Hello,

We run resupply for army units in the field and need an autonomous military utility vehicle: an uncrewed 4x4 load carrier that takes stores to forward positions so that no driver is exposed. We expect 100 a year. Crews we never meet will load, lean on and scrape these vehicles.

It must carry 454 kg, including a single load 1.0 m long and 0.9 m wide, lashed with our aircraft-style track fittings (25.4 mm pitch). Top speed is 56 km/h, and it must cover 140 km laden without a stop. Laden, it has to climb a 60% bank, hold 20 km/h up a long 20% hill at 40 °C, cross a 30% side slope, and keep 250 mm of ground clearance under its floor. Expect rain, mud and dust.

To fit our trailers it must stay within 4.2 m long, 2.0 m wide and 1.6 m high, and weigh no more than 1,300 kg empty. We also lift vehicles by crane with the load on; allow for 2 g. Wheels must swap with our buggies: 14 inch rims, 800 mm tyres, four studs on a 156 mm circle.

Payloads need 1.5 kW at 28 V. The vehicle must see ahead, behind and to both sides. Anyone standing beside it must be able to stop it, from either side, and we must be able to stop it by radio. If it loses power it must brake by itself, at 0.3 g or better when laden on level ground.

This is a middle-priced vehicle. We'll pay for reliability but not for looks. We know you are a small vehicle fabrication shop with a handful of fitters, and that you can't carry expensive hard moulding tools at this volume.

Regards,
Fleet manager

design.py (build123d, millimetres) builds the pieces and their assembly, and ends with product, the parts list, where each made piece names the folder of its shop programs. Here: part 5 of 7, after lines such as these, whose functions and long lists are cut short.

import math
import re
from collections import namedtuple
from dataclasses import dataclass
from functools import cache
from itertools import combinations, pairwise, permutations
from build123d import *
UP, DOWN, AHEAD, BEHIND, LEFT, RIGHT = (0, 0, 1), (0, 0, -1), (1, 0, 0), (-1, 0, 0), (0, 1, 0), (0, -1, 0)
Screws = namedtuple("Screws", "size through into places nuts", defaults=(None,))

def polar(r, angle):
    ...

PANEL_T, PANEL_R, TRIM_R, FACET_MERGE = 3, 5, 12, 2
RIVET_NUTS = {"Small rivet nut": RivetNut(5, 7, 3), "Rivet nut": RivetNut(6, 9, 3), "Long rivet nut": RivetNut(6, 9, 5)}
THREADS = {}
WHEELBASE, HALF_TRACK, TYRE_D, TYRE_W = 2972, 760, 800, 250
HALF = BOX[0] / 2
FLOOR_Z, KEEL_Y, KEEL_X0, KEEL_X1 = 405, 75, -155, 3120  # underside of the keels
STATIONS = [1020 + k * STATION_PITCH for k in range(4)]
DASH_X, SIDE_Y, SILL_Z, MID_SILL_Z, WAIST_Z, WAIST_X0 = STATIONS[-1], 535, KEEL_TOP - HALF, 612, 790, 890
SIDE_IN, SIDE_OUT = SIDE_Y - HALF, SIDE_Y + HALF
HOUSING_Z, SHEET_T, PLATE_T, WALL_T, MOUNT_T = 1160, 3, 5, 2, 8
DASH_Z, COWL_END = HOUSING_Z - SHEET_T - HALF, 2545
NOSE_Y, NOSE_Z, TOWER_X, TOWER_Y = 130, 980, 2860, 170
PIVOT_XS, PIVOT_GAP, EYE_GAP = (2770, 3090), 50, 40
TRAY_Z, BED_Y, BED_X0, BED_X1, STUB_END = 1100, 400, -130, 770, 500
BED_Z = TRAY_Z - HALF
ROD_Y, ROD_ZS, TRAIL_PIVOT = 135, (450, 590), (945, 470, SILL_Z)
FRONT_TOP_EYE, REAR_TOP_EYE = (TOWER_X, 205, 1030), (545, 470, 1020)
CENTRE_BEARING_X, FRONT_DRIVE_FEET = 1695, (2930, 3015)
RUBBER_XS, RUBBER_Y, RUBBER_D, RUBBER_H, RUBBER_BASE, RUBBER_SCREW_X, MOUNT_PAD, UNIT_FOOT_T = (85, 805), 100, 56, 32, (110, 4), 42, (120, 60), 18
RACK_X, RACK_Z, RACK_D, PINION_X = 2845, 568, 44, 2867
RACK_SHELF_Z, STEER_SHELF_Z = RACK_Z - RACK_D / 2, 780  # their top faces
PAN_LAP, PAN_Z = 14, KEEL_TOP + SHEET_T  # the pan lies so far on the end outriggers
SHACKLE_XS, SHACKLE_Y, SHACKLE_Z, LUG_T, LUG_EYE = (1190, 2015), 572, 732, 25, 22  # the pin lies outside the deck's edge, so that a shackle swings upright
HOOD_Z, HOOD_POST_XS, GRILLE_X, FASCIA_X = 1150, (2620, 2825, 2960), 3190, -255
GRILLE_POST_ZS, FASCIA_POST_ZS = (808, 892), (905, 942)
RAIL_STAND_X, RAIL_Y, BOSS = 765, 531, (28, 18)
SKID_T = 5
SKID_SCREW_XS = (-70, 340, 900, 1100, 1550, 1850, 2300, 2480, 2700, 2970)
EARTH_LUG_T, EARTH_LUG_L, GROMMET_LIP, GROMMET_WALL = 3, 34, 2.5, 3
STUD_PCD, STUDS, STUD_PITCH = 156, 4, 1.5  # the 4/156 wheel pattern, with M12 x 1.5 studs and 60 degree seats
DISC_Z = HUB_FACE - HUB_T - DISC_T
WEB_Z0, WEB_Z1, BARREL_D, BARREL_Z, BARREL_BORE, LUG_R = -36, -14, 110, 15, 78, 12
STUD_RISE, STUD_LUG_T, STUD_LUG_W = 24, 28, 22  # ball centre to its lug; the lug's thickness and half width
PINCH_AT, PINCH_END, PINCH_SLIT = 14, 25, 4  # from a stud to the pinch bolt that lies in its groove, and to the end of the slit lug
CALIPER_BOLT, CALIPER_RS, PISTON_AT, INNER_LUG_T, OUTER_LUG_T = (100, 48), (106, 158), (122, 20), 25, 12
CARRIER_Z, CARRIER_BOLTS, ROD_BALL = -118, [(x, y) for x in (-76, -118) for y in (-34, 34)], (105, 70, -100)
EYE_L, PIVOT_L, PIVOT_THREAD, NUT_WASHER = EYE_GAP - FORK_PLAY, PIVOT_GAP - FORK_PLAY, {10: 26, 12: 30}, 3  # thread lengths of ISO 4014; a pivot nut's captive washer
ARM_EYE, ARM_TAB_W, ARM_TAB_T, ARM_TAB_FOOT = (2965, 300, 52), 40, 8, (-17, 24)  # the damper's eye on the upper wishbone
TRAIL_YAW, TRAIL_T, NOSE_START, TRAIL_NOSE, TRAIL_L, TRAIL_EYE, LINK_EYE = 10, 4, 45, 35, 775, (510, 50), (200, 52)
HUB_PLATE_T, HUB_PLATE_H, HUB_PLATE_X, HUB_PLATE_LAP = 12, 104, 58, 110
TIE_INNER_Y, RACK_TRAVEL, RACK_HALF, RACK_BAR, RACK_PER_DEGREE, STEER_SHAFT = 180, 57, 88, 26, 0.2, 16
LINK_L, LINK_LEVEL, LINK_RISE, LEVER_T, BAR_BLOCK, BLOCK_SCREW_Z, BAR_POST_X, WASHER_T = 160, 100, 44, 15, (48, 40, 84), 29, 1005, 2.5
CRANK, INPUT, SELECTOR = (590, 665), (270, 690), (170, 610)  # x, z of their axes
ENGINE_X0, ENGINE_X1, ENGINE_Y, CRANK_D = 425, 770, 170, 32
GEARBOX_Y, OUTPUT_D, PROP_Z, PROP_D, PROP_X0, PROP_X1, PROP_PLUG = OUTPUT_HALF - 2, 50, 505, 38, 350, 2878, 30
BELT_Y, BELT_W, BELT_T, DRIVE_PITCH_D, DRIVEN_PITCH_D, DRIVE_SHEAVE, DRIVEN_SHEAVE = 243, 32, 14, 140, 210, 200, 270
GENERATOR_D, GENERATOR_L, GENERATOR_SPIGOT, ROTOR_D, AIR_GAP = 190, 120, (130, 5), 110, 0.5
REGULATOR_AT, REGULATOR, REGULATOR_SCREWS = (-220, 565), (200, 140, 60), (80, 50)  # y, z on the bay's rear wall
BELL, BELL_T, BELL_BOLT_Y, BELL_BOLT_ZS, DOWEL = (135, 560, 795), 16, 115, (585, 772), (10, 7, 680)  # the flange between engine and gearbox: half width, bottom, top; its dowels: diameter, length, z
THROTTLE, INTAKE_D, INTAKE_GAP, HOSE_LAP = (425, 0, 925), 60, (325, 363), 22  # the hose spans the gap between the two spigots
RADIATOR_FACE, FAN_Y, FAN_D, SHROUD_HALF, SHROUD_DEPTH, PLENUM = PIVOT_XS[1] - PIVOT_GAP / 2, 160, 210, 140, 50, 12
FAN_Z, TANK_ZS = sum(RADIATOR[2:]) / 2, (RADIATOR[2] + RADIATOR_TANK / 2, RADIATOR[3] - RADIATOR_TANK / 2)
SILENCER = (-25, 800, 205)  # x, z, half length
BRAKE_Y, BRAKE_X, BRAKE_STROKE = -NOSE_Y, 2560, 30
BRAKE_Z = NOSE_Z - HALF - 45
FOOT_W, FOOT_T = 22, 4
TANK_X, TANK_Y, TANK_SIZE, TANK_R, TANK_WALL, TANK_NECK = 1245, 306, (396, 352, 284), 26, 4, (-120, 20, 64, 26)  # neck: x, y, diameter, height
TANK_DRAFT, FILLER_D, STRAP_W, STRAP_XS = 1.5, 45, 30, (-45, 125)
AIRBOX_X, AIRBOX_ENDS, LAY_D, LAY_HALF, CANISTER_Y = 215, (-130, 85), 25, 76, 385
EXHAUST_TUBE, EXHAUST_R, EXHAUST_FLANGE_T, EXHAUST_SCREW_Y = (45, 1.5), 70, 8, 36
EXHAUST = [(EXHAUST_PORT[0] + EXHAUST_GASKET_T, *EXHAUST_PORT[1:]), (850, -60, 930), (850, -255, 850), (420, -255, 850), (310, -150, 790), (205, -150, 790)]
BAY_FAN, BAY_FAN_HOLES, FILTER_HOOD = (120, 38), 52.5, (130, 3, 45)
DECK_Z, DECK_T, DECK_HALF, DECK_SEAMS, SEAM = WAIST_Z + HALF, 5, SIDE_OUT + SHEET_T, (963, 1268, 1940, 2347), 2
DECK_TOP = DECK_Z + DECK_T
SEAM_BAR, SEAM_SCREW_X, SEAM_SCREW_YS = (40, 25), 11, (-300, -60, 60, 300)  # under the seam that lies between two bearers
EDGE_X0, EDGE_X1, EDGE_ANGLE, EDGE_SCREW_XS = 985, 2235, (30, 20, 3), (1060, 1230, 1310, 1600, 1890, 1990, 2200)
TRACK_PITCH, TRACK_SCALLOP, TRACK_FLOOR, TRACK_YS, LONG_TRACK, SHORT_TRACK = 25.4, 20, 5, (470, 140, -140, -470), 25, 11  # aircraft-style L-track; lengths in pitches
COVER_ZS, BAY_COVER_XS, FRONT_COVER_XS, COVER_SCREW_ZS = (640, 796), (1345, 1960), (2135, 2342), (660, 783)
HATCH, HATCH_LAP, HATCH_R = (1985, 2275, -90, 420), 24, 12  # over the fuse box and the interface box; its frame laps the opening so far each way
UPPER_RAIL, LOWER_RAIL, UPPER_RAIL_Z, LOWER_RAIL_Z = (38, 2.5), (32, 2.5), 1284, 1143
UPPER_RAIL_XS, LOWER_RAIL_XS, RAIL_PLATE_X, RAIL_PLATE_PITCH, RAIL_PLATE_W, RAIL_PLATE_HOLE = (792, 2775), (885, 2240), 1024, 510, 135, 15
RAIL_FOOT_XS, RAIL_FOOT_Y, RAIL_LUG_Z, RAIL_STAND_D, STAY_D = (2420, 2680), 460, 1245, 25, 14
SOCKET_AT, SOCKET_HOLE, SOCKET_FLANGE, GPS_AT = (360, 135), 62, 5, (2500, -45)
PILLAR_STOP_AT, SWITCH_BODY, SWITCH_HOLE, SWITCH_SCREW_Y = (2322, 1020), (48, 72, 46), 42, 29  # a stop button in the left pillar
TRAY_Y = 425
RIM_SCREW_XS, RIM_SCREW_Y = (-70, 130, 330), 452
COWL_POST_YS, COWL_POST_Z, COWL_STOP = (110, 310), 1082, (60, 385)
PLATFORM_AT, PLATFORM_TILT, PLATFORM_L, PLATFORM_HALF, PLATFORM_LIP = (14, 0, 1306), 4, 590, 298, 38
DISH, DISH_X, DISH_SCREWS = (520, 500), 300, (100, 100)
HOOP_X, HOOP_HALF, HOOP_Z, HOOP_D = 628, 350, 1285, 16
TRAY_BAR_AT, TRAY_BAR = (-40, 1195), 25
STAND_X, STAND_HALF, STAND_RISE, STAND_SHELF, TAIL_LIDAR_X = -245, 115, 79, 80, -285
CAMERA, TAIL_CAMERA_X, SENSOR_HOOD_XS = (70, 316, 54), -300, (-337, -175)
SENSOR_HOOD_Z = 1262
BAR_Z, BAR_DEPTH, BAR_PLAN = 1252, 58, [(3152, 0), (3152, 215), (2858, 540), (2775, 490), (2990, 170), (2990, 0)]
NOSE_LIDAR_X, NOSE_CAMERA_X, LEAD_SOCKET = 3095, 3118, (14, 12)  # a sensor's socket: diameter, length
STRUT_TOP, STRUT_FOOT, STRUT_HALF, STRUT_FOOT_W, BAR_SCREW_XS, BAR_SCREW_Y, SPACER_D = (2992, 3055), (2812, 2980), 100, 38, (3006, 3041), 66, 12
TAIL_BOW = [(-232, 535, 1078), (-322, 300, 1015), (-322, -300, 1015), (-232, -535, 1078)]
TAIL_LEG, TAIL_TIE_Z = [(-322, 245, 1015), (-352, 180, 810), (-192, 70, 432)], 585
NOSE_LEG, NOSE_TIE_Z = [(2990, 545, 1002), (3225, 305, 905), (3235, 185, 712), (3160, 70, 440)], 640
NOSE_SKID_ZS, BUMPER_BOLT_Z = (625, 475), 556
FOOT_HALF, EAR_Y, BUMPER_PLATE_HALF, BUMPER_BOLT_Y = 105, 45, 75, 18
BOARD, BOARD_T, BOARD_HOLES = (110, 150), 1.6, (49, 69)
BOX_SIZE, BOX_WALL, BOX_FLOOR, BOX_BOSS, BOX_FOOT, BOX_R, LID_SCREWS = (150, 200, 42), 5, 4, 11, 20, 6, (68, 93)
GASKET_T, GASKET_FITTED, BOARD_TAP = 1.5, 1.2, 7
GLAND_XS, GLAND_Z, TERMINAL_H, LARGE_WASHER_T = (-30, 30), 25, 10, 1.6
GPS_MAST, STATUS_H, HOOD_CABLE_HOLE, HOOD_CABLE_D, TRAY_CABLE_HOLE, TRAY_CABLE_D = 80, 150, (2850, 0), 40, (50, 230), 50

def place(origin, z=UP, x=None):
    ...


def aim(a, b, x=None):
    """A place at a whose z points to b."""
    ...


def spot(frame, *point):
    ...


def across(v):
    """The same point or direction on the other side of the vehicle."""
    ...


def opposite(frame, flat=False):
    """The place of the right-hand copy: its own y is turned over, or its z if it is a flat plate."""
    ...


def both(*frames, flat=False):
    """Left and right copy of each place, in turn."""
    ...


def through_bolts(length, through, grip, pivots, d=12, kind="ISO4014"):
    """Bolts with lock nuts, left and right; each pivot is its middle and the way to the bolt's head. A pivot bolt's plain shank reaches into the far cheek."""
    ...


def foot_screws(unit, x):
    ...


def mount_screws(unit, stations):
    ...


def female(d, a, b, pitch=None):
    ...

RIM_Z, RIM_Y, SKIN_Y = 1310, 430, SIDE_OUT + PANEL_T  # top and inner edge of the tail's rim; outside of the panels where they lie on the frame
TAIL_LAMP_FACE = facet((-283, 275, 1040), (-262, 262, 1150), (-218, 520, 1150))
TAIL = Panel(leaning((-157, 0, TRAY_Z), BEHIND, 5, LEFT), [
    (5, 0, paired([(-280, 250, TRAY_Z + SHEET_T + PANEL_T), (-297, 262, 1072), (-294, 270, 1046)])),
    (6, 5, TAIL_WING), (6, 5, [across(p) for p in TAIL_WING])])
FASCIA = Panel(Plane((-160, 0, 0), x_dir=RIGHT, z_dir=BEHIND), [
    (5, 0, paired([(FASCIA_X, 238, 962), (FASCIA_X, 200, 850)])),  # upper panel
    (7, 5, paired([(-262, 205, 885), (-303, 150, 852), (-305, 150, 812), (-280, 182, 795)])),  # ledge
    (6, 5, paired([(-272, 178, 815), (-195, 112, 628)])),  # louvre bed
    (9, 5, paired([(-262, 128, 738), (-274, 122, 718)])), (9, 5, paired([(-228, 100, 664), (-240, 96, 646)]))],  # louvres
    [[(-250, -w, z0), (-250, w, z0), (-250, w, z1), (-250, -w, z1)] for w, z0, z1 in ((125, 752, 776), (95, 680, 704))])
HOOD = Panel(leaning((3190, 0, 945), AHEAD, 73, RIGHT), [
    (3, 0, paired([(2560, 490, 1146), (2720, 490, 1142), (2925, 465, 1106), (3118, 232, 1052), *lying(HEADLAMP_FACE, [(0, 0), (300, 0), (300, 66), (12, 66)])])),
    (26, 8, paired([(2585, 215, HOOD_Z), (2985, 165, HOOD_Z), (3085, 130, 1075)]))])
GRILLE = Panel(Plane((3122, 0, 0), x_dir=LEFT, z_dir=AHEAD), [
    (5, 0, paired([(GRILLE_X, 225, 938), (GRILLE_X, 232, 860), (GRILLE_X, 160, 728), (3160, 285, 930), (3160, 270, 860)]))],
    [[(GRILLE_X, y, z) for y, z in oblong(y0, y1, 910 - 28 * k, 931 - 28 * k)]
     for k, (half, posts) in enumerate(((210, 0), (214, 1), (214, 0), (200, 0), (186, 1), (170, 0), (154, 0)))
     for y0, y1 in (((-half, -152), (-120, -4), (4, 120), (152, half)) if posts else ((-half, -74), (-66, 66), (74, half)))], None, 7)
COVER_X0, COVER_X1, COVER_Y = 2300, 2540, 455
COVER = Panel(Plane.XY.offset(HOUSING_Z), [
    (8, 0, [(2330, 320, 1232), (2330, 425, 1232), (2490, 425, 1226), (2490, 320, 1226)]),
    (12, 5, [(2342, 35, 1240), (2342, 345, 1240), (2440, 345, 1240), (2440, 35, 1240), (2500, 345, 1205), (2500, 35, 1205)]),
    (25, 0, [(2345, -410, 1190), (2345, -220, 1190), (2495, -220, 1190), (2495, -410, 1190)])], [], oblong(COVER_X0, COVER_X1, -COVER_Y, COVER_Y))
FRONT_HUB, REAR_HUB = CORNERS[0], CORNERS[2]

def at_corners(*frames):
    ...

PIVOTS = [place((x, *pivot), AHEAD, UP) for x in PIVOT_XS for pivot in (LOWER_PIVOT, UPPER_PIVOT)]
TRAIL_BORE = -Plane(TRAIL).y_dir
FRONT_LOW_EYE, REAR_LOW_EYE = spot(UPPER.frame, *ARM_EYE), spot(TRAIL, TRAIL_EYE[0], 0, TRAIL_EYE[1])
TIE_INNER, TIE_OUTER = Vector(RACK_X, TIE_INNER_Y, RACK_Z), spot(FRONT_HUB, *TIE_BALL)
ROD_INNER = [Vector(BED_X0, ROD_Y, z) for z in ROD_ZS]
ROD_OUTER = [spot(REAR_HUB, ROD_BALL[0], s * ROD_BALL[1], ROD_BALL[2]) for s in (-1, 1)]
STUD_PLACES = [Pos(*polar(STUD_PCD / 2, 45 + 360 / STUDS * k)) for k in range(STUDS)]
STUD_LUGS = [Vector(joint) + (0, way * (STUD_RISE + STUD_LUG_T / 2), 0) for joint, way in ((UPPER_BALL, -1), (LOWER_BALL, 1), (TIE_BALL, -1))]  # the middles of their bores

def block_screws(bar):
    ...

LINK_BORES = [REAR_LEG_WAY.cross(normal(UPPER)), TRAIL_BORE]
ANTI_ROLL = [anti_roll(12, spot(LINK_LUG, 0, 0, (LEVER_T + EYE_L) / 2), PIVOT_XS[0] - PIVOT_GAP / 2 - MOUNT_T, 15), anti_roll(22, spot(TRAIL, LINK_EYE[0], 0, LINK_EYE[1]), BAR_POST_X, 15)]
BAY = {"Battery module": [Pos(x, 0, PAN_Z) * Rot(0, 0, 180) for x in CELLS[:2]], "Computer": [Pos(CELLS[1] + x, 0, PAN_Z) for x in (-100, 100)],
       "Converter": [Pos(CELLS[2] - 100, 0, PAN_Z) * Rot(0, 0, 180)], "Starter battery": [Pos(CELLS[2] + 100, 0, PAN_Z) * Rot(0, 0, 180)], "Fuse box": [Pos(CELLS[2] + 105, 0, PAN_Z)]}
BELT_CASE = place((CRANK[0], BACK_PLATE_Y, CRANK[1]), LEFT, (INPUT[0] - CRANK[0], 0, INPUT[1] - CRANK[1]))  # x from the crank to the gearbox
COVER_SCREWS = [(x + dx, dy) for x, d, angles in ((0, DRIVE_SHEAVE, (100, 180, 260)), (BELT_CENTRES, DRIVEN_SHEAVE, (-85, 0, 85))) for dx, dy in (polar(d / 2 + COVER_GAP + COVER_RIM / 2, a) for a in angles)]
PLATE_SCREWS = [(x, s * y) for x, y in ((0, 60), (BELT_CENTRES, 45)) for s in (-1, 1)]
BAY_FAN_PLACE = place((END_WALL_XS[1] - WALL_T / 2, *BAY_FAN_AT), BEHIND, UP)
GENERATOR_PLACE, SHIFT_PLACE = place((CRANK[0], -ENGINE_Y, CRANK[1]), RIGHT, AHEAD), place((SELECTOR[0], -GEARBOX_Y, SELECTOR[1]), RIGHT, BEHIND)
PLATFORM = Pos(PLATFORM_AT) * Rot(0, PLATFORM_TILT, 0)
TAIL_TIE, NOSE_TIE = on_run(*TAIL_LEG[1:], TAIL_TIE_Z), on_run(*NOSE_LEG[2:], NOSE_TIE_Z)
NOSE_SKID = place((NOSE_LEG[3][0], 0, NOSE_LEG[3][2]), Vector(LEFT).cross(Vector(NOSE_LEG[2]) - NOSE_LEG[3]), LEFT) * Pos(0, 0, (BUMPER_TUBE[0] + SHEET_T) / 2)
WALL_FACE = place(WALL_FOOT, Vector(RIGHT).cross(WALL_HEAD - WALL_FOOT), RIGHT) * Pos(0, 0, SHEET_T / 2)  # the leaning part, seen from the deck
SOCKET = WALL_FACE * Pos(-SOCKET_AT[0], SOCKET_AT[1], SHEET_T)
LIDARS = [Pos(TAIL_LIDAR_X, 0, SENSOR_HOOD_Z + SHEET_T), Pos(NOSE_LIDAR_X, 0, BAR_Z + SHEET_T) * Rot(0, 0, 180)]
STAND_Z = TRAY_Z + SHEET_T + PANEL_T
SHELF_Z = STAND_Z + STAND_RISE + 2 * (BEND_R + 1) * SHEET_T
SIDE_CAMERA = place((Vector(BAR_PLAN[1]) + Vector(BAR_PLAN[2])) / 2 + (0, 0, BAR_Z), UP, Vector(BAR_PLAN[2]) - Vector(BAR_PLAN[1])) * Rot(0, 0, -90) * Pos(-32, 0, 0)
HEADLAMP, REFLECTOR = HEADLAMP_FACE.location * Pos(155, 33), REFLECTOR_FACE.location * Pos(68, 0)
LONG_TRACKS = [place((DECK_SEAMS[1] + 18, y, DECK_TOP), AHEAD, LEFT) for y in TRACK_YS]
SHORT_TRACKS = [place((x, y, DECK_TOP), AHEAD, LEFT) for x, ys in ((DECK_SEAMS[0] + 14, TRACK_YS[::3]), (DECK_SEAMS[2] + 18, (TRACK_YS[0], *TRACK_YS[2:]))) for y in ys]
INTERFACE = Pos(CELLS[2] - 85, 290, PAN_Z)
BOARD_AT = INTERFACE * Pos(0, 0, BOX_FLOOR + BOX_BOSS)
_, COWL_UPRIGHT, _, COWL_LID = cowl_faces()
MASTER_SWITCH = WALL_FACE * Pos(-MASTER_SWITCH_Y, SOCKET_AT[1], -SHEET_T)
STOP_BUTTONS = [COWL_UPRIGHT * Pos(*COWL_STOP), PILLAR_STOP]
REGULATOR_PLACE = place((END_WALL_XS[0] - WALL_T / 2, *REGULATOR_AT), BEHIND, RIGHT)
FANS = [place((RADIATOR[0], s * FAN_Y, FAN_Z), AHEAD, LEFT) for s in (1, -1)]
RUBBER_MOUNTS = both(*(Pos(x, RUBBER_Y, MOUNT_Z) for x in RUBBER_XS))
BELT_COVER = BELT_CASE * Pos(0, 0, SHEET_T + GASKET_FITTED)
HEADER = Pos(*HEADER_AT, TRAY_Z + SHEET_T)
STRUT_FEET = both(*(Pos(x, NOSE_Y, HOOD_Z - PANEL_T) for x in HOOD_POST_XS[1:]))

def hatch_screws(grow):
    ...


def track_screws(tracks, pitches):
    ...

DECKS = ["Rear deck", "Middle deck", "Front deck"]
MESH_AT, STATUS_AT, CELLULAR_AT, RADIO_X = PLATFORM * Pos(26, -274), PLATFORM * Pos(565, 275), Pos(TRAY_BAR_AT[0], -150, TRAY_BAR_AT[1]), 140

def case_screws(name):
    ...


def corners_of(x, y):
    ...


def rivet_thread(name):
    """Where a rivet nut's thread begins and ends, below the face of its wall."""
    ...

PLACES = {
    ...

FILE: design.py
    "Tail panel": [TAIL.plane.location], "Fascia": [FASCIA.plane.location], "Hood": [HOOD.plane.location], "Grille": [GRILLE.plane.location], "Housing cover": [COVER.plane.location],
    "Left tail lamp": [TAIL_LAMP_FACE.location], "Right tail lamp": [opposite(TAIL_LAMP_FACE.location)], "Headlamp": both(HEADLAMP), "Reflector": both(REFLECTOR),
    # Deck
    **{name: [Pos(0, 0, DECK_Z + DECK_T / 2)] for name in (*DECKS, "Deck hatch")}, "Hatch frame": [Pos(0, 0, DECK_Z - DECK_T / 2)],
    "Deck edge": [place((x, s * (DECK_HALF + EDGE_ANGLE[2]), DECK_TOP + EDGE_ANGLE[2]), (s, 0, 0), (0, -s, 0)) for s, x in ((1, EDGE_X0), (-1, EDGE_X1))],
    "Seam bar": [place((DECK_SEAMS[1], SEAM - SIDE_IN, DECK_Z - SEAM_BAR[1] / 2), LEFT, AHEAD)], "Long track": LONG_TRACKS, "Short track": SHORT_TRACKS,
    **{name: both(place((0, SIDE_OUT + SHEET_T / 2, 0), RIGHT, AHEAD), flat=True) for name in ("Bay cover", "Front bay cover")},
    "Shackle": both(*(place((x, SHACKLE_Y, SHACKLE_Z), DOWN, AHEAD) for x in SHACKLE_XS)), "Shackle pin": both(*(place((x, SHACKLE_Y, SHACKLE_Z), BEHIND, UP) for x in SHACKLE_XS)),
    # Rails
    "Upper rail": both(place((UPPER_RAIL_XS[0], RAIL_Y, UPPER_RAIL_Z), AHEAD, UP)), "Lower rail": both(place((LOWER_RAIL_XS[0], RAIL_Y, LOWER_RAIL_Z), AHEAD, UP)),
    "Rail plug": both(place((UPPER_RAIL_XS[1], RAIL_Y, UPPER_RAIL_Z), AHEAD, UP), *(place((leg[-1][0], FOOT_HALF, leg[-1][2]), LEFT) for leg in (TAIL_LEG, NOSE_LEG))),
    "Lower rail plug": both(*(place((x, RAIL_Y, LOWER_RAIL_Z), way) for x, way in zip(LOWER_RAIL_XS, (BEHIND, AHEAD)))),
    "Bumper plug": both(*(place(a, Vector(a) - b) for a, b in (TAIL_BOW[:2], NOSE_LEG[:2]))),
    "Rail plate": both(*(place((RAIL_PLATE_X + k * RAIL_PLATE_PITCH, RAIL_Y, 0), RIGHT, AHEAD) for k in range(3)), flat=True),
    "Rail foot": both(place((sum(RAIL_FOOT_XS) / 2, RAIL_Y, HOUSING_Z), UP, LEFT)), "Rail lug": both(Pos(RAIL_STAND_X, RAIL_Y, RAIL_LUG_Z)),
    "Rail stay": both(Pos(UPPER_RAIL_XS[0] - PLATE_T, RAIL_Y + 21, UPPER_RAIL_Z + 8)), "Rail stand": both(Pos(RAIL_STAND_X, RAIL_Y, TRAY_Z + BOSS[1])),
    # Front housing and nose sensors
    **{name: [Pos()] for name in ("Housing wall", "Left pillar", "Right pillar")},
    "Payload socket": [SOCKET], "Socket plate": [WALL_FACE * Pos(0, SOCKET_AT[1], SHEET_T / 2)], "Gps mast": [Pos(*GPS_AT, HOUSING_Z + PANEL_T)], "Gps antenna": [Pos(*GPS_AT, HOUSING_Z + PANEL_T + GPS_MAST)],
    "Sensor bar": [Pos(0, 0, BAR_Z)], "Sensor strut": [Pos()], "Hood spacer": STRUT_FEET, "Nose camera": [Pos(NOSE_CAMERA_X, 0, BAR_Z - CAMERA[2] - 5)], "Side camera": both(SIDE_CAMERA),
    "Lidar guard": LIDARS, "Lidar base": [p * Pos(0, 0, SHEET_T) for p in LIDARS], "Lidar": [p * Pos(0, 0, SHEET_T + 40) for p in LIDARS],
    # Tail
    "Tail tray": [Pos(0, 0, TRAY_Z)], "Tail cowl": [Pos(0, 0, DECK_TOP)], "Platform": [PLATFORM], "Satellite antenna": [PLATFORM * Pos(DISH_X, 0, SHEET_T)],
    "Guard hoop": [Pos(HOOP_X, 0, TRAY_Z + SHEET_T)], "Tray bar": [place((TRAY_BAR_AT[0], SHEET_T - TRAY_Y, TRAY_BAR_AT[1]), LEFT, UP)],
    "Mesh antenna": [MESH_AT * Pos(0, 0, SHEET_T)], "Status post": [STATUS_AT * Pos(0, 0, SHEET_T)], "Status lens": [STATUS_AT * Pos(0, 0, SHEET_T + STATUS_H)],
    "Cellular antenna": [CELLULAR_AT * Pos(0, 0, TRAY_BAR / 2)], "Radio case": [Pos(RADIO_X, 15 - BED_Y, BED_Z - HALF)],
    "Tail sensor stand": [Pos(0, 0, STAND_Z)], "Tail sensor hood": [Pos(0, 0, SENSOR_HOOD_Z)], "Tail camera": [Pos(TAIL_CAMERA_X, 0, SHELF_Z) * Rot(0, 0, 180)],
    "Tray grommet": both(Pos(*TRAY_CABLE_HOLE, TRAY_Z + SHEET_T / 2)), "Hood grommet": [Pos(*HOOD_CABLE_HOLE, HOOD_Z - PANEL_T / 2)],
    "Stop station": STOP_BUTTONS, "Stop mushroom": [at * Pos(0, 0, SHEET_T + 3) for at in STOP_BUTTONS], "Master switch": [MASTER_SWITCH],
    # Bumpers
    **{name: [Pos()] for name in ("Tail bow", "Left tail leg", "Right tail leg", "Left nose leg", "Right nose leg", "Nose hoop")},
    "Bumper foot": [place((leg[-1][0], -FOOT_HALF, leg[-1][2]), LEFT, UP) for leg in (TAIL_LEG, NOSE_LEG)],
    "Tail tie": [aim(across(TAIL_TIE), TAIL_TIE, UP)], "Nose tie": [aim(across(NOSE_TIE), NOSE_TIE, UP)],
    **{name: both(place((0, EAR_Y, 0), RIGHT, AHEAD), flat=True) for name in ("Tail ear", "Nose ear")},
    "Tail bumper plate": [place((KEEL_X0 - PLATE_T / 2, 0, 0), AHEAD, LEFT)], "Nose bumper plate": [place((KEEL_X1 + PLATE_T / 2, 0, 0), AHEAD, LEFT)],
    "Nose skid": [NOSE_SKID], "Tail stay": both(place((0, KEEL_Y + HALF + PLATE_T / 2, 0), RIGHT, AHEAD), flat=True),
    # Vehicle interface
    "Interface box": [INTERFACE], "Lid gasket": [INTERFACE * Pos(0, 0, BOX_SIZE[2] + GASKET_T / 2)], "Interface lid": [INTERFACE * Pos(0, 0, BOX_SIZE[2] + GASKET_FITTED + SHEET_T / 2)], "Interface board": [BOARD_AT],
    "Gland": [INTERFACE * place((x, -BOX_SIZE[1] / 2, GLAND_Z), RIGHT, AHEAD) for x in GLAND_XS],
}

# Each row: the screw, the pieces that it passes through, the piece that is tapped for it, and where its heads lie
# Screws are set with threadlocker; bolts have lock nuts, and rod ends jam nuts
SCREWS = {
    "Earth screw": Screws("ISO4017 M8x16", [], None, [at * Pos(0, 0, EARTH_LUG_T) for at in PLACES["Earth lug"]]),
    "Skid screw": Screws("ISO7380 M6x16", ["Rear skid", "Middle skid", "Front skid"], "Keel", both(*(place((x, KEEL_Y, FLOOR_Z - SKID_T), DOWN) for x in SKID_SCREW_XS))),
    "Disc screw": Screws("ISO4017 M10x16", ["Brake disc"], "Hub", at_corners(*(Rot(0, 0, 180 / STUDS) * p * place((0, 0, DISC_Z), DOWN) for p in STUD_PLACES))),
    "Pinch bolt": through_bolts(65, [], 2 * STUD_LUG_W, [(spot(FRONT_HUB, *(lug - (0, 0, PINCH_AT))), way) for lug, way in zip(STUD_LUGS, (AHEAD, AHEAD, BEHIND))], 10),
    "Caliper screw": Screws("ISO4762 M10x40", ["Left knuckle", "Carrier"], "Caliper", at_corners(*(place((CALIPER_BOLT[0], s * CALIPER_BOLT[1], WEB_Z0), DOWN) for s in (-1, 1)))),
    "Pivot bolt": through_bolts(90, ["Bulkhead"], PIVOT_GAP + 2 * PLATE_T, [(p.position, AHEAD) for p in PIVOTS]),
    "Top eye bolt": through_bolts(80, ["Damper tab"], EYE_GAP + 2 * PLATE_T, [(FRONT_TOP_EYE, BEHIND), (REAR_TOP_EYE, BEHIND)]),
    "Arm eye bolt": through_bolts(80, ["Arm tab"], EYE_GAP + 2 * ARM_TAB_T, [(FRONT_LOW_EYE, AHEAD)]),
    "Low eye bolt": through_bolts(80, ["Trailing side"], EYE_GAP + 2 * TRAIL_T, [(REAR_LOW_EYE, TRAIL_BORE)]),
    "Inner rod bolt": through_bolts(80, ["Rod plate"], EYE_GAP + 2 * PLATE_T, [(p, BEHIND) for p in ROD_INNER]),
    "Trailing bolt": through_bolts(80, ["Pivot tab"], EYE_GAP + 2 * PLATE_T, [(TRAIL_PIVOT, LEFT)]),
    "Link bolt": through_bolts(75, ["Trailing side"], EYE_GAP + 2 * TRAIL_T, [(ANTI_ROLL[1].low, TRAIL_BORE)]),
    "Link screw": Screws("ISO4762 M12x55", [], "Link lug", both(place(ANTI_ROLL[0].low + LINK_BORES[0] * EYE_L / 2, LINK_BORES[0]))),
    "Front lever screw": Screws("ISO4762 M12x55", [], "Front lever", both(place(ANTI_ROLL[0].top + (0, EYE_L / 2, 0), LEFT))),
    "Rear lever screw": Screws("ISO4762 M12x55", [], "Rear lever", both(place(ANTI_ROLL[1].top + (0, EYE_L / 2, 0), LEFT))),
    "Bar end screw": Screws("ISO4017 M10x20", [], None, both(*(place(bar.end + (0, WASHER_T, 0), LEFT) for bar in ANTI_ROLL))),
    "Front block screw": Screws("ISO4762 M6x60", ["Bar block"], "Bar bracket", block_screws(ANTI_ROLL[0])),
    "Rear block screw": Screws("ISO4762 M6x60", ["Bar block"], "Bar post", block_screws(ANTI_ROLL[1])),
    "Tie rod bolt": through_bolts(80, ["Rack"], EYE_GAP + 12, [(TIE_INNER, BEHIND)]),
    "Outer rod bolt": Screws("ISO4014 M12x80", [], "Carrier", both(*(place(p - (EYE_GAP / 2 + OUTER_LUG_T, 0, 0), BEHIND) for p in ROD_OUTER))),
    "Carrier screw": Screws("ISO4762 M12x35", ["Hub plate"], "Carrier", both(*(REAR_HUB * place((*p, CARRIER_Z - HUB_PLATE_T), DOWN) for p in CARRIER_BOLTS))),
    "Rack screw": Screws("ISO4762 M8x20", ["Rack housing"], "Rack shelf", both(*(Pos(RACK_X + x, 36, RACK_SHELF_Z + 12) for x in (-32, 31)))),
    "Steering unit screw": Screws("ISO4017 M8x20", ["Steering shelf"], "Steering unit", both(*(place((PINION_X + x, 38, STEER_SHELF_Z - MOUNT_T), DOWN) for x in (-30, 30)))),
    "Rubber mount screw": Screws("ISO4762 M8x12", ["Rubber mount"], "Mount pad", [at * Pos(s * RUBBER_SCREW_X, 0, RUBBER_BASE[1]) for s in (-1, 1) for at in RUBBER_MOUNTS]),
    "Gearbox screw": foot_screws("Gearbox", RUBBER_XS[0]), "Engine screw": foot_screws("Engine", RUBBER_XS[1]),
    "Bell screw": Screws("ISO4017 M12x35", ["Gearbox"], "Engine", both(*(place((ENGINE_X0 - BELL_T, BELL_BOLT_Y, z), BEHIND) for z in BELL_BOLT_ZS))),
    "Centre bearing screw": mount_screws("Centre bearing", [CENTRE_BEARING_X]), "Front drive screw": mount_screws("Front drive", FRONT_DRIVE_FEET),
    "Engine plate screw": Screws("ISO4762 M8x20", ["Belt back plate"], "Engine", [BELT_CASE * Pos(*p, SHEET_T) for p in PLATE_SCREWS[:2]]),
    "Gearbox plate screw": Screws("ISO4762 M8x20", ["Belt back plate"], "Gearbox", [BELT_CASE * Pos(*p, SHEET_T) for p in PLATE_SCREWS[2:]]),
    "Drive pulley bolt": Screws("ISO4017 M12x35", [], "Crankshaft", [place((CRANK[0], BELT_Y + 56, CRANK[1]), LEFT)]),
    "Driven pulley bolt": Screws("ISO4017 M12x35", [], "Gearbox input", [place((INPUT[0], BELT_Y + 56, INPUT[1]), LEFT)]),
    "Rotor bolt": Screws("ISO4762 M12x35", [], "Crankshaft", [GENERATOR_PLACE * Pos(0, 0, 70)]),
    "Yoke screw": Screws("ISO4762 M6x25", ["Front propeller shaft"], "Front drive pinion", [place((PROP_X1 - PROP_PLUG / 2, 23, PROP_Z), LEFT)]),
    "Rear yoke screw": Screws("ISO4762 M6x25", ["Rear propeller shaft"], "Gearbox pinion", [place((PROP_X0 + PROP_PLUG / 2, 23, PROP_Z), LEFT)]),
    "Exhaust screw": Screws("ISO4762 M8x25", ["Exhaust flange", "Exhaust gasket"], "Engine", [place(Vector(EXHAUST[0]) + (EXHAUST_FLANGE_T, s * EXHAUST_SCREW_Y, 0), AHEAD) for s in (-1, 1)]),
    "Belt cover screw": Screws("ISO4762 M5x16", ["Belt cover", "Belt gasket"], "Belt back plate", [BELT_COVER * Pos(*p, PANEL_T) for p in COVER_SCREWS]),
    "Generator screw": Screws("ISO4762 M8x25", ["Generator"], "Engine", [GENERATOR_PLACE * Pos(*polar(GENERATOR_D / 2 + 2, 45 + 90 * k), 10) for k in range(4)]),
    "Regulator screw": Screws("ISO4762 M6x16", ["Bay end wall"], "Charge regulator", [REGULATOR_PLACE * place((*p, -WALL_T), DOWN) for p in corners_of(*REGULATOR_SCREWS)]),
    "Throttle screw": Screws("ISO4762 M6x20", ["Throttle body"], "Engine", [place(Vector(THROTTLE) + (17, 40, z), BEHIND) for z in (-14, 14)]),
    "Shift motor screw": Screws("ISO4762 M6x20", ["Shift motor"], "Gearbox", [SHIFT_PLACE * Pos(*polar(53, a), 8) for a in (15, 200, 290)]),
    "Radiator screw": Screws("ISO4017 M8x65", ["Nose upright"], "Radiator", both(*(place((RADIATOR_FACE + PIVOT_GAP, NOSE_Y, z), AHEAD) for z in TANK_ZS))),
    "Fan screw": Screws("ISO4762 M6x20", ["Fan shroud"], "Radiator", [at * place((*p, -PLENUM), DOWN) for at in FANS for p in corners_of(SHROUD_HALF - 20, TANK_ZS[1] - FAN_Z)]),
    "Header screw": Screws("ISO7380 M6x16", ["Tail tray"], "Header tank", [HEADER * place((0, y, -SHEET_T), DOWN) for y in (-55, 55)]),
    "Silencer screw": Screws("ISO4762 M8x55", ["Tail upright"], "Silencer", both(*(place((BED_X0 - HALF, KEEL_Y, SILENCER[1] + z), BEHIND) for z in (-30, 30)))),
    "Airbox screw": Screws("ISO7380 M6x16", ["Tail tray"], "Airbox", both(*(Pos(AIRBOX_X + x, 100, TRAY_Z + SHEET_T) for x in (-80, 40)))),
    "Brake actuator screw": Screws("ISO4762 M8x55", ["Nose rail"], "Brake actuator", [Pos(BRAKE_X + x, BRAKE_Y, NOSE_Z + HALF) for x in (-110, -10)]),
    "Master cylinder screw": Screws("ISO4762 M6x20", ["Master cylinder"], "Brake actuator", [place((BRAKE_X + 30, BRAKE_Y + y, BRAKE_Z - 13), AHEAD) for y in (-24, 24)]),
    "Case screw": Screws("ISO4762 M6x16", list(BAY), "Floor pan", [at for name in BAY for at in case_screws(name)]),
    "Bay fan screw": Screws("ISO7380 M4x12", ["Bay fan filter", "Bay end wall"], "Bay fan frame", [BAY_FAN_PLACE * place((x, y, -WALL_T - FILTER_HOOD[1]), DOWN) for x, y in corners_of(BAY_FAN_HOLES, BAY_FAN_HOLES)]),
    "Strap screw": Screws("ISO4762 M6x16", ["Tank strap"], "Floor pan", [Pos(TANK_X + x, TANK_Y + s * (TANK_SIZE[1] / 2 + 17), PAN_Z + WALL_T) for x in STRAP_XS for s in (-1, 1)]),
    "Rim screw": Screws("ISO7380 M5x16", ["Left quarter"], "Tail tray", both(*(Pos(x, RIM_SCREW_Y, RIM_Z) for x in RIM_SCREW_XS))),
    "Rocker screw": Screws("ISO7380 M6x16", ["Left quarter"], "Bay post", both(*(place((STATIONS[0], SKIN_Y, z), LEFT) for z in (490, 565)))),
    "Fender screw": Screws("ISO7380 M6x20", ["Left fender"], "Dash post", both(*(place((DASH_X, SKIN_Y, z), LEFT) for z in (500, 720)))),

    "Fender top screw": Screws("ISO7380 M6x16", ["Left fender"], "Cowl rail", both(*(place((x, SKIN_Y, DASH_Z), LEFT) for x in (2415, 2480)))),
    "Hood screw": Screws("ISO7380 M6x16", ["Hood"], None, both(Pos(HOOD_POST_XS[0], NOSE_Y, HOOD_Z))),
    "Strut screw": Screws("ISO7380 M6x20", ["Sensor strut"], None, [at * Pos(0, 0, PANEL_T + PLATE_T) for at in STRUT_FEET]),
    "Grille screw": Screws("ISO7380 M6x16", ["Grille"], None, both(*(place((GRILLE_X, NOSE_Y + 6, z), AHEAD) for z in GRILLE_POST_ZS))),
    "Fascia screw": Screws("ISO7380 M6x16", ["Fascia"], None, both(*(place((FASCIA_X, KEEL_Y, z), BEHIND) for z in FASCIA_POST_ZS))),
    "Tail lamp screw": Screws("ISO7380 M5x10", ["Tail panel"], "Left tail lamp", both(*(TAIL_LAMP_FACE.location * place((*p, -PANEL_T), DOWN) for p in ((62, 52), (132, 190))))),
    "Headlamp screw": Screws("ISO7380 M5x10", ["Hood"], "Headlamp", both(*(HEADLAMP * place((u, 0, -PANEL_T), DOWN) for u in (-80, 80)))),
    "Deck edge screw": Screws("ISO7380 M6x25", ["Deck edge", *DECKS], "Waist rail", both(*(Pos(x, SIDE_Y + 7, DECK_TOP + EDGE_ANGLE[2]) for x in EDGE_SCREW_XS))),
    "Deck screw": Screws("ISO7380 M6x16", DECKS, "Deck bearer", both(*(Pos(x, 300, DECK_TOP) for x in STATIONS[1:3]))),
    "Seam screw": Screws("ISO7380 M6x16", DECKS, "Seam bar", [Pos(DECK_SEAMS[1] + s * SEAM_SCREW_X, y, DECK_TOP) for y in SEAM_SCREW_YS for s in (-1, 1)]),
    "Cowl screw": Screws("ISO7380 M6x20", ["Tail cowl", "Rear deck"], "Deck bearer", both(*(Pos(STATIONS[0], y, DECK_TOP + SHEET_T) for y in (100, 300)))),
    "Cowl top screw": Screws("ISO7380 M6x20", ["Tail cowl"], None, both(*(place((COWL_UPRIGHT.position.X + SHEET_T, y, COWL_POST_Z), AHEAD) for y in COWL_POST_YS))),
    "Hatch frame screw": Screws("ISO10642 M5x10", ["Front deck"], "Hatch frame", hatch_screws(HATCH_LAP / 2)),
    "Hatch screw": Screws("ISO10642 M5x10", ["Deck hatch"], "Hatch frame", hatch_screws(-HATCH_LAP / 2 - SEAM)),
    "Long track screw": Screws("ISO10642 M5x10", ["Long track"], "Middle deck", track_screws(LONG_TRACKS, LONG_TRACK)),
    "Rear track screw": Screws("ISO10642 M5x10", ["Short track"], "Rear deck", track_screws(SHORT_TRACKS[:2], SHORT_TRACK)),
    "Front track screw": Screws("ISO10642 M5x10", ["Short track"], "Front deck", track_screws(SHORT_TRACKS[2:], SHORT_TRACK)),
    "Cover top screw": Screws("ISO7380 M6x16", ["Bay cover", "Front bay cover"], "Waist rail", both(*(place((x, DECK_HALF, COVER_SCREW_ZS[1]), LEFT) for x in (1370, 1660, 1935, 2160, 2315)))),
    "Cover low screw": Screws("ISO7380 M6x16", ["Bay cover"], "Bay post", both(*(place((x, DECK_HALF, COVER_SCREW_ZS[0]), LEFT) for x in STATIONS[1:3]))),
    "Rail foot screw": Screws("ISO7380 M6x20", ["Rail foot", "Housing wall"], "Cowl rail", both(*(Pos(x, RAIL_FOOT_Y + 18, HOUSING_Z + PLATE_T) for x in (2440, 2480, 2520)))),
    "Rail lug screw": Screws("ISO4762 M10x25", ["Rail lug"], None, both(Pos(RAIL_STAND_X, RAIL_Y, RAIL_LUG_Z + PLATE_T))),
    "Housing screw": Screws("ISO7380 M6x20", ["Housing cover", "Housing wall"], "Dash bar", [Pos(DASH_X, y, HOUSING_Z + PANEL_T) for y in (-170, -20)]),
    "Housing cover screw": Screws("ISO7380 M5x16", ["Housing cover"], "Housing wall", both(*(Pos(COVER_X1 - 14, y, HOUSING_Z + PANEL_T) for y in (150, 435)))),
    "Pillar screw": Screws("ISO7380 M6x16", ["Left pillar", "Right pillar"], "Dash post", both(*(place((DASH_X, DECK_HALF, z), LEFT) for z in (850, 1090)))),
    "Socket screw": Screws("ISO7380 M5x20", ["Payload socket", "Socket plate"], "Housing wall", [SOCKET * Pos(*p, SOCKET_FLANGE) for p in corners_of(38, 38)]),
    "Gps screw": Screws("ISO7380 M6x16", ["Housing cover"], "Gps mast", [place((*GPS_AT, HOUSING_Z), DOWN)]),
    "Bar screw": Screws("ISO7380 M6x16", ["Sensor bar"], "Sensor strut", both(*(Pos(x, BAR_SCREW_Y, BAR_Z + SHEET_T) for x in BAR_SCREW_XS))),
    "Nose camera screw": Screws("ISO7380 M5x12", ["Sensor bar"], "Nose camera", both(Pos(NOSE_CAMERA_X, 100, BAR_Z + SHEET_T))),
    "Side camera screw": Screws("ISO7380 M5x12", ["Sensor bar"], "Side camera", both(*(SIDE_CAMERA * Pos(0, y, SHEET_T) for y in (-28, 28)))),
    "Lidar screw": Screws("ISO7380 M5x16", ["Lidar guard", "Sensor bar", "Tail sensor hood"], "Lidar base", [at * place((*p, -SHEET_T), DOWN) for p in corners_of(30, 38) for at in LIDARS]),
    "Tray screw": Screws("ISO7380 M6x16", ["Tail tray"], "Bed rail", both(*(Pos(x, BED_Y, TRAY_Z + SHEET_T) for x in (-85, 330, 600)))),
    "Radio screw": Screws("ISO4762 M6x55", ["Tail tray", "Bed rail"], "Radio case", [Pos(RADIO_X + x, -BED_Y, TRAY_Z + SHEET_T) for x in (-80, 80)]),
    "Canister screw": Screws("ISO4762 M6x55", ["Tail tray", "Bed rail"], "Vapour canister", [Pos(RADIO_X + x, BED_Y, TRAY_Z + SHEET_T) for x in (-80, 80)]),
    "Platform screw": Screws("ISO7380 M5x16", ["Platform"], "Tail tray", both(*(Pos(x, PLATFORM_HALF + 28, TRAY_Z + 2 * SHEET_T) for x in (45, 290, 500)))),
    "Dish screw": Screws("ISO7380 M6x12", ["Platform"], "Satellite antenna", [PLATFORM * place((DISH_X + x, y, 0), DOWN) for x, y in corners_of(*DISH_SCREWS)]),
    "Mesh antenna screw": Screws("ISO7380 M6x16", ["Platform"], "Mesh antenna", [MESH_AT * Rot(180, 0, 0)]),
    "Status post screw": Screws("ISO7380 M6x16", ["Platform"], "Status post", [STATUS_AT * Rot(180, 0, 0)]),
    "Cellular screw": Screws("ISO4762 M6x35", ["Tray bar"], "Cellular antenna", [CELLULAR_AT * place((0, 0, -TRAY_BAR / 2), DOWN)]),
    "Hoop screw": Screws("ISO7380 M8x16", ["Tail tray"], None, both(place((HOOP_X, HOOP_HALF, TRAY_Z), DOWN))),
    "Tray bar screw": Screws("ISO7380 M8x20", ["Tail tray"], None, both(place((TRAY_BAR_AT[0], TRAY_Y, TRAY_BAR_AT[1]), LEFT))),
    "Stand screw": Screws("ISO7380 M5x16", ["Tail sensor stand", "Tail panel"], "Tail tray", both(*(Pos(STAND_X + x, 85, STAND_Z + SHEET_T) for x in (20, 62)))),
    "Tail camera screw": Screws("ISO4762 M5x65", ["Tail camera"], "Tail sensor stand", both(Pos(TAIL_CAMERA_X, 95, SHELF_Z + CAMERA[2]))),
    "Sensor hood screw": Screws("ISO7380 M5x12", ["Tail sensor hood"], "Tail camera", both(*(place((TAIL_CAMERA_X + x, CAMERA[1] / 2 + SHEET_T, SHELF_Z + CAMERA[2] / 2), LEFT) for x in (-16, 20)))),
    "Stop screw": Screws("ISO7380 M5x12", ["Tail cowl", "Left pillar"], "Stop station", [at * Pos(0, s * SWITCH_SCREW_Y, SHEET_T) for s in (-1, 1) for at in STOP_BUTTONS]),
    "Master switch screw": Screws("ISO7380 M5x20", ["Socket plate", "Housing wall"], "Master switch", [MASTER_SWITCH * Pos(0, s * SWITCH_SCREW_Y, 2 * SHEET_T) for s in (-1, 1)]),
    "Tail bumper bolt": through_bolts(25, ["Tail bumper plate", "Rod plate"], 2 * PLATE_T, [((KEEL_X0, BUMPER_BOLT_Y, z), BEHIND) for z in (463, BUMPER_BOLT_Z)], 10, "ISO4017"),
    "Tail stay screw": Screws("ISO7380 M6x16", ["Tail stay"], "Tail upright", both(*(place((BED_X0 + x, KEEL_Y + HALF + PLATE_T, 989), LEFT) for x in (-8, 7)))),
    "Nose bumper bolt": through_bolts(25, ["Nose bumper plate", "Bulkhead"], 2 * PLATE_T, [((KEEL_X1, BUMPER_BOLT_Y, z), AHEAD) for z in (BUMPER_BOLT_Z, 680)], 10, "ISO4017"),
    "Interface screw": Screws("ISO4762 M6x16", ["Interface box"], "Floor pan", [INTERFACE * Pos(*p, FOOT_T) for p in corners_of(BOX_SIZE[0] / 2 - 18, (BOX_SIZE[1] + BOX_FOOT) / 2)]),
    "Board screw": Screws("ISO4762 M3x8", [], None, [BOARD_AT * Pos(*p, BOARD_T) for p in corners_of(*BOARD_HOLES)]),
    "Lid screw": Screws("ISO4762 M4x12", ["Interface lid", "Lid gasket"], None, [INTERFACE * Pos(*p, BOX_SIZE[2] + GASKET_FITTED + SHEET_T) for p in corners_of(*LID_SCREWS)]),
}
# These rows take the same screw or nut as another row, and their copies are numbered on from its
SHARED = {"Arm eye bolt": "Low eye bolt", "Arm eye bolt nut": "Low eye bolt nut", "Bell screw": "Gearbox screw", "Regulator screw": "Case screw", "Header screw": "Tray screw",
          "Canister screw": "Radio screw", "Cowl top screw": "Cowl screw", "Hatch frame screw": "Hatch screw", "Master switch screw": "Socket screw"}
ON_PLASTIC = ["Front block screw", "Rear block screw", "Rocker screw", "Fender screw", "Fender top screw", "Hood screw", "Grille screw", "Fascia screw", "Housing screw"]  # each has a large washer
WASHERS = [(name, at) for name in ON_PLASTIC for at in SCREWS[name].places]
PLACES["Large washer"] = [at for _, at in WASHERS]
PLACES.update({name: [at * Pos(0, 0, LARGE_WASHER_T * (name in ON_PLASTIC)) for at in row.places] for name, row in SCREWS.items()})
PLACES.update({name + " nut": row.nuts for name, row in SCREWS.items() if row.nuts})
# A wall that is thinner than its screw has a rivet nut; each screw with the thickness that it clamps
RIVETED = {screw: (nut, grip) for nut, grips in {
    "Small rivet nut": {"Belt cover screw": PANEL_T + GASKET_FITTED, "Rim screw": PANEL_T, "Housing cover screw": PANEL_T, "Socket screw": SOCKET_FLANGE + SHEET_T, "Platform screw": SHEET_T,
                        "Stand screw": SHEET_T + PANEL_T, "Tail camera screw": CAMERA[2]},
    "Rivet nut": {"Skid screw": SKID_T, "Case screw": FOOT_T, "Strap screw": WALL_T, "Interface screw": FOOT_T, "Rocker screw": PANEL_T, "Fender top screw": PANEL_T, "Deck screw": DECK_T,
                  "Cowl screw": SHEET_T + DECK_T, "Cover low screw": SHEET_T, "Rail foot screw": PLATE_T + SHEET_T, "Housing screw": PANEL_T + SHEET_T, "Tail stay screw": PLATE_T},
    "Long rivet nut": {"Fender screw": PANEL_T, "Pillar screw": SHEET_T, "Deck edge screw": EDGE_ANGLE[2] + DECK_T, "Cover top screw": SHEET_T, "Tray screw": SHEET_T, "Bar screw": SHEET_T}}.items() for screw, grip in grips.items()}
RIVETS = {nut: [(screw, at * Pos(0, 0, -grip)) for screw, (kind, grip) in RIVETED.items() if kind == nut for at in SCREWS[screw].places] for nut in RIVET_NUTS}
PLACES.update({nut: [at for _, at in rows] for nut, rows in RIVETS.items()})
# A screw that passes right through a box section clamps a sleeve that is welded into it and dressed flush; each with the thickness that lies over the sleeve
SLEEVED = {"Silencer screw": ("Crush sleeve", 0), "Brake actuator screw": ("Crush sleeve", 0), "Radio screw": ("Crush sleeve", SHEET_T), "Canister screw": ("Crush sleeve", SHEET_T),
           "Radiator screw": ("Long crush sleeve", 0)}
for screw, (sleeve, over) in SLEEVED.items():
    PLACES.setdefault(sleeve, []).extend(at * place((0, 0, -over), DOWN) for at in SCREWS[screw].places)

# ---------------------------------------------------------------- the product

S355, C45, SS420, SPRING, POM, ASA, HDPE, FR4 = "structural steel S355", "steel C45", "stainless steel 420", "spring steel", "acetal (POM)", "ASA", "HDPE", "FR4"
CRMO, EPDM, NBR = "alloy steel 42CrMo4", "rubber EPDM", "rubber NBR"
SS304, AL5052, AL6061, AL6063 = "stainless steel 304", "aluminium 5052-H32", "aluminium 6061-T6", "aluminium 6063-T6"
FRAME, BLACK, DECK, PLASTIC, RUBBER = "#1b1c1f paint", "#1f2023 paint", "#58585c paint", "#222327 plastic", "black rubber"
STEEL, ZINC, BLACKED, BARE, ANODISED, BUSH, TANK, PCB = "stainless steel", "zinc steel", "blackened steel", "aluminium", "aluminium", "black plastic", "#303030 plastic", "green plastic"
FRONT_SWING, REAR_SWING = (-12, 29), (-9, 18.4)  # 406 and 457 of wheel travel
STEER_TURN, SELECTOR_TURN, THROTTLE_TURN, TOP_SPEED = RACK_TRAVEL / RACK_PER_DEGREE, (-60, 20), (0, 85), 56
WHEEL_SPEED = round(TOP_SPEED / 3.6 * 1000 / (math.pi * TYRE_D) * 360)
SIDES = {1: "left", 2: "right"}
WHEELS = dict(enumerate((f"{end} {side} wheel" for end in ("front", "rear") for side in SIDES.values()), 1))
GEAR_SHAFTS = {"gearbox input": "Gearbox input-1", "first lay shaft": "First lay shaft-1", "second lay shaft": "Second lay shaft-1", "rear axle": "Gearbox output-1"}
STANDING = {}
REACH = 100  # a piece's way in, unless its step gives another


def places_of(name):
    return [at for row in (name, *(row for row in SHARED if SHARED[row] == name)) for at in PLACES[row]]


def copies(name, shape):
    STANDING[name] = [at * shape for at in places_of(name)]
    return STANDING[name]


def every(step, first, *names):
    """Of each piece, the copies first, first + step and so on."""
    copy = lambda name, k: f"{SHARED[name]}-{len(PLACES[SHARED[name]]) + k}" if name in SHARED else f"{name}-{k}"
    return [copy(name, k) for name in names for k in range(first, len(PLACES[name]) + 1, step)]


def all_of(*names):
    return every(1, 1, *names)


def sided(side, v):
    return list(Vector(v) if side == 1 else across(v))


def made(material, finish, *names):
    return {name: {"folder": name.lower().replace(" ", "_").replace("-", "_"), "material": material, "finish": finish} for name in names}


def bought(name, what, finish, grams, threads=(), **more):
    threads = [*threads, *THREADS.get(name, [])]
    return {"bought": what, "finish": finish, "grams": grams, **({"threads": threads} if threads else {}), **more}


def rivet_words(name):
    return {"set": True, "threads": [female(RIVET_NUTS[name].d, *((0, 0, z) for z in rivet_thread(name)))]}


def joined(how, table):
    """Joins each copy of a piece to the copies that it touches among the pieces named for it."""
    boxes = {name: [c.bounding_box(optimal=False) for c in STANDING[name]] for name in {*table, *(n for names in table.values() for n in names)}}
    near = lambda p, q: all(a < d + 1 and c < b + 1 for a, b, c, d in zip(p.min, p.max, q.min, q.max))
    return [[f"{name}-{i + 1}", f"{other}-{k + 1}", how] for name, others in table.items() for other in others
            for i, a in enumerate(STANDING[name]) for k, b in enumerate(STANDING[other])
            if near(boxes[name][i], boxes[other][k]) and a.distance_to(b) < 0.3]


# MIG fillet welds, made in jigs before the powder coat; the stainless exhaust is TIG welded and left bare
WELDS = {
    "Keel": ["Keel tie", "Outrigger", "Bulkhead", "Rod plate", "Front floor brace", "Rear floor brace", "Tail upright", "Mount plate", "Mount pad", "Earth post", "Floor pan"],
    "Outrigger": ["Bay post", "Dash post", "Front floor brace", "Rear floor brace", "Bed brace", "Pivot tab", "Floor pan", "Bar post"], "Deck bearer": ["Bar post", "Bay end wall", "Tank wall"],
    "Tank wall": ["Bay end wall", "Bay wall"], "Bay end wall": ["Bay post", "Dash post", "Dash tie"],
    "Post knee": ["Waist rail", "Bay post"], "Deck ledge": ["Deck bearer", "Dash tie"], "Crush sleeve": ["Tail upright", "Nose rail", "Bed rail"], "Long crush sleeve": ["Nose upright"],
    "Bay post": ["Sill", "Waist rail", "Bay wall"], "Dash post": ["Sill", "Waist rail", "Dash bar", "Dash tie"], "Sill": ["Sill gusset"],
    "Waist rail": ["Deck bearer", "Rear post", "Shackle lug"], "Dash bar": ["Cowl rail", "Nose brace"], "Dash tie": ["Nose rail"],
    "Nose rail": ["Nose upright", "Tower bar", "Hood post"], "Nose upright": ["Bulkhead", "Steering shelf", "Grille post", "Bar bracket"], "Bulkhead": ["Rack shelf"],
    "Tower bar": ["Nose brace", "Damper tab"], "Tower stub": ["Damper tab"], "Bed bar": ["Rear post", "Bed rail", "Rail boss", "Cowl post"],
    "Bed rail": ["Bed brace", "Bed tie", "Tail bar", "Tower stub"], "Tail upright": ["Tail bar", "Rod plate", "Fascia post"],
    "Pivot sleeve": ["Lower front leg", "Lower rear leg", "Upper front leg", "Upper rear leg"], "Joint cup": ["Lower front leg", "Upper front leg"],
    "Lower front leg": ["Lower rear leg"], "Upper rear leg": ["Upper front leg", "Link lug"], "Leg rib": ["Upper front leg", "Upper rear leg"], "Damper bridge": ["Upper front leg", "Upper rear leg", "Arm tab"],
    "Trailing side": ["Trailing nose", "Trailing top", "Trailing bottom", "Hub plate"], "Trailing neck": ["Trailing nose", "Trailing eye"],
    "Upper rail": ["Rail plate", "Rail foot", "Rail lug"], "Lower rail": ["Rail plate"], "Rail lug": ["Rail stay"],
    "Tail bow": ["Left tail leg", "Right tail leg", "Tail stay"], "Nose hoop": ["Left nose leg", "Right nose leg"], "Nose skid": ["Left nose leg", "Right nose leg"],
    "Bumper foot": ["Left tail leg", "Right tail leg", "Left nose leg", "Right nose leg", "Tail ear", "Nose ear"],
    "Tail tie": ["Left tail leg", "Right tail leg", "Tail ear"], "Nose tie": ["Left nose leg", "Right nose leg", "Nose ear"],
    "Exhaust pipe": ["Exhaust flange", "Exhaust bellows"], "Floor pan": ["Tank stop", "Bay wall", "Bay end wall", "Tank wall"], "Tail bumper plate": ["Tail ear"], "Nose bumper plate": ["Nose ear"]}
# A tyre isn't pressed: its bead is stretched onto the rim, and held by air and the bead ring
# A pivot bearing is pressed in, and its lips are then staked over the eye's chamfers, which isn't drawn
PRESSED = {
    "Pivot bush": ["Pivot sleeve"], "Ball joint": ["Joint cup"], "Bearing inner ring": ["Hub"], "Wheel stud": ["Hub"], "Bearing outer ring": ["Left knuckle", "Right knuckle", "Carrier"],
    "Tyre": ["Wheel"], "Rail plug": ["Upper rail", "Bumper foot"], "Lower rail plug": ["Lower rail"], "Bumper plug": ["Tail bow", "Left nose leg", "Right nose leg"],
    "Pivot bearing": ["Trailing eye"], "Cap seal": ["Fuel tank", "Fuel cap"], "Pump seal": ["Fuel tank", "Fuel pump"], "Spill bowl": ["Fuel tank"]}
SNAPPED = {"Bearing circlip": ["Left knuckle", "Right knuckle", "Carrier"], "Joint circlip": ["Ball joint"], "Plug ring": ["Gearbox output", "Front drive output"],
           "Loom grommet": ["Bay end wall"], "Tray grommet": ["Tail tray"], "Hood grommet": ["Hood"], "Wall grommet": ["Bay end wall"],
           "Spill bowl": ["Rear deck"], "Belt inlet duct": ["Belt cover"], "Belt outlet duct": ["Belt cover"]}
STAKED = {nut: sorted({SCREWS[screw].into for screw, _ in rows}) for nut, rows in RIVETS.items()}
CLAMPED = {"Ball joint stud": ["Left knuckle", "Right knuckle"], "Tie rod stud": ["Left knuckle", "Right knuckle"],
           "Belt air filter": ["Belt inlet duct"], "Sill clamp": ["Sill"]}
TIED = {"Exhaust wrap": ["Exhaust pipe"]}
GLUED = {"Reflector": ["Left fender", "Right fender"]}


def bodies():
    # The shackles swing on their pins and the stop mushrooms are pushed in, but they stand with the frame
    # Each anti-roll bar is one spring, drawn as two halves that turn with their levers
    table = {"frame": []}
    for s, side in SIDES.items():
        arm, wheel_end = ("Pivot sleeve", "Pivot bush", "Joint cup", "Ball joint", "Joint circlip"), ("Caliper", "Caliper screw", "Bearing outer ring", "Bearing circlip")
        ends = lambda *ks: [f"{name}-{k + s}" for name in ("Rod end", "Jam nut") for k in ks]
        table.update({
            f"{side} lower wishbone": every(4, s, *arm) + every(2, s, "Lower front leg", "Lower rear leg"),
            f"{side} upper wishbone": every(4, s + 2, *arm, "Front damper ball") + every(2, s, "Upper front leg", "Upper rear leg", "Damper bridge", "Arm tab", "Leg rib", "Link lug", "Link screw")
            + every(2, s, "Arm eye bolt", "Arm eye bolt nut") + [f"Rod end ball-{10 + s}"],
            f"{side} knuckle": all_of(f"{side.title()} knuckle") + every(4, s, *wheel_end) + every(2, s, "Ball joint stud", "Tie rod stud", "Pinch bolt", "Pinch bolt nut"),
            f"{side} tie rod": every(2, s, "Tie rod", "Tie rod end") + ends(8) + [f"Jam nut-{18 + s}"],
            f"{side} trailing arm": every(2, s, "Trailing side", "Trailing top", "Trailing bottom", "Trailing nose", "Trailing neck", "Trailing eye", "Pivot bearing", "Hub plate", "Carrier", "Carrier screw", "Outer rod bolt", "Link bolt", "Link bolt nut")
            + every(2, s, "Low eye bolt", "Low eye bolt nut") + every(4, s + 2, *wheel_end, "Rear damper ball") + [f"Rod end ball-{k + s}" for k in (0, 2, 14)],
            f"{side} lower radius rod": every(2, s, "Lower radius rod") + ends(0, 4), f"{side} upper radius rod": every(2, s, "Upper radius rod") + ends(2, 6)})
        for c, end, first in ((s, "front", 10), (s + 2, "rear", 14)):
            table.update({
                f"{end} {side} damper": every(2, s, f"{end.title()} damper", f"{end.title()} collar", f"{end.title()} spring"), f"{end} {side} damper rod": every(2, s, f"{end.title()} damper rod"),
                f"{end} {side} link": every(4, c, "Link") + ends(first, first + 2),
                f"{end} {side} lever": all_of(f"{side.title()} {end} bar") + every(2, s, f"{end.title()} lever", f"{end.title()} lever screw") + every(4, c, "Bar washer", "Bar end screw") + [f"Rod end ball-{first + 2 + s}"],
                f"{end} {side} inner bar": every(4, c, "Inner bar"), f"{end} {side} outer bar": every(4, c, "Outer bar"),
                WHEELS[c]: every(4, c, "Tyre", "Wheel", "Bead ring", "Hub", "Bearing inner ring", "Outer joint", "Brake disc", "Axle washer", "Axle nut", "Wheel nut", "Wheel stud", "Disc screw")})
    return {**table,
            "rack": all_of("Rack", "Tie rod bolt", "Tie rod bolt nut") + ["Rod end ball-9", "Rod end ball-10"], "steering shaft": all_of("Pinion", "Steering shaft", "Steering output"),
            "first lay shaft": all_of("First lay shaft"), "second lay shaft": all_of("Second lay shaft"),
            "crank": all_of("Crankshaft", "Drive pulley", "Drive pulley bolt", "Generator rotor", "Rotor bolt"), "gearbox input": all_of("Gearbox input", "Driven pulley", "Driven pulley bolt"),
            "rear axle": ["Gearbox output-1", "Inner joint-3", "Inner joint-4", "Plug ring-3", "Plug ring-4"], "front axle": ["Front drive output-1", "Inner joint-1", "Inner joint-2", "Plug ring-1", "Plug ring-2"],
            "propeller shaft": all_of("Gearbox pinion", "Rear propeller shaft", "Front propeller shaft", "Front drive pinion", "Yoke screw", "Rear yoke screw"),
            "brake pushrod": all_of("Brake pushrod"), "shift shaft": all_of("Shift shaft"), "throttle valve": all_of("Throttle valve"), "fan": ["Fan-1"], "right fan": ["Fan-2"], "bay fan": all_of("Bay fan")}


def joint(kind, on, moves, at, axis, span=None, name=None, side=1):
    """On the right-hand side a hinge turns about the opposite of the mirrored axis, so that + moves both sides alike."""
    axis = Vector(axis).normalized() * (-1 if side == 2 and kind == "hinge" and span else 1)
    return {"name": name or moves, "type": kind, "on": on, "moves": moves, "at": sided(side, at), "axis": sided(side, axis), **({"range": span} if span else {})}
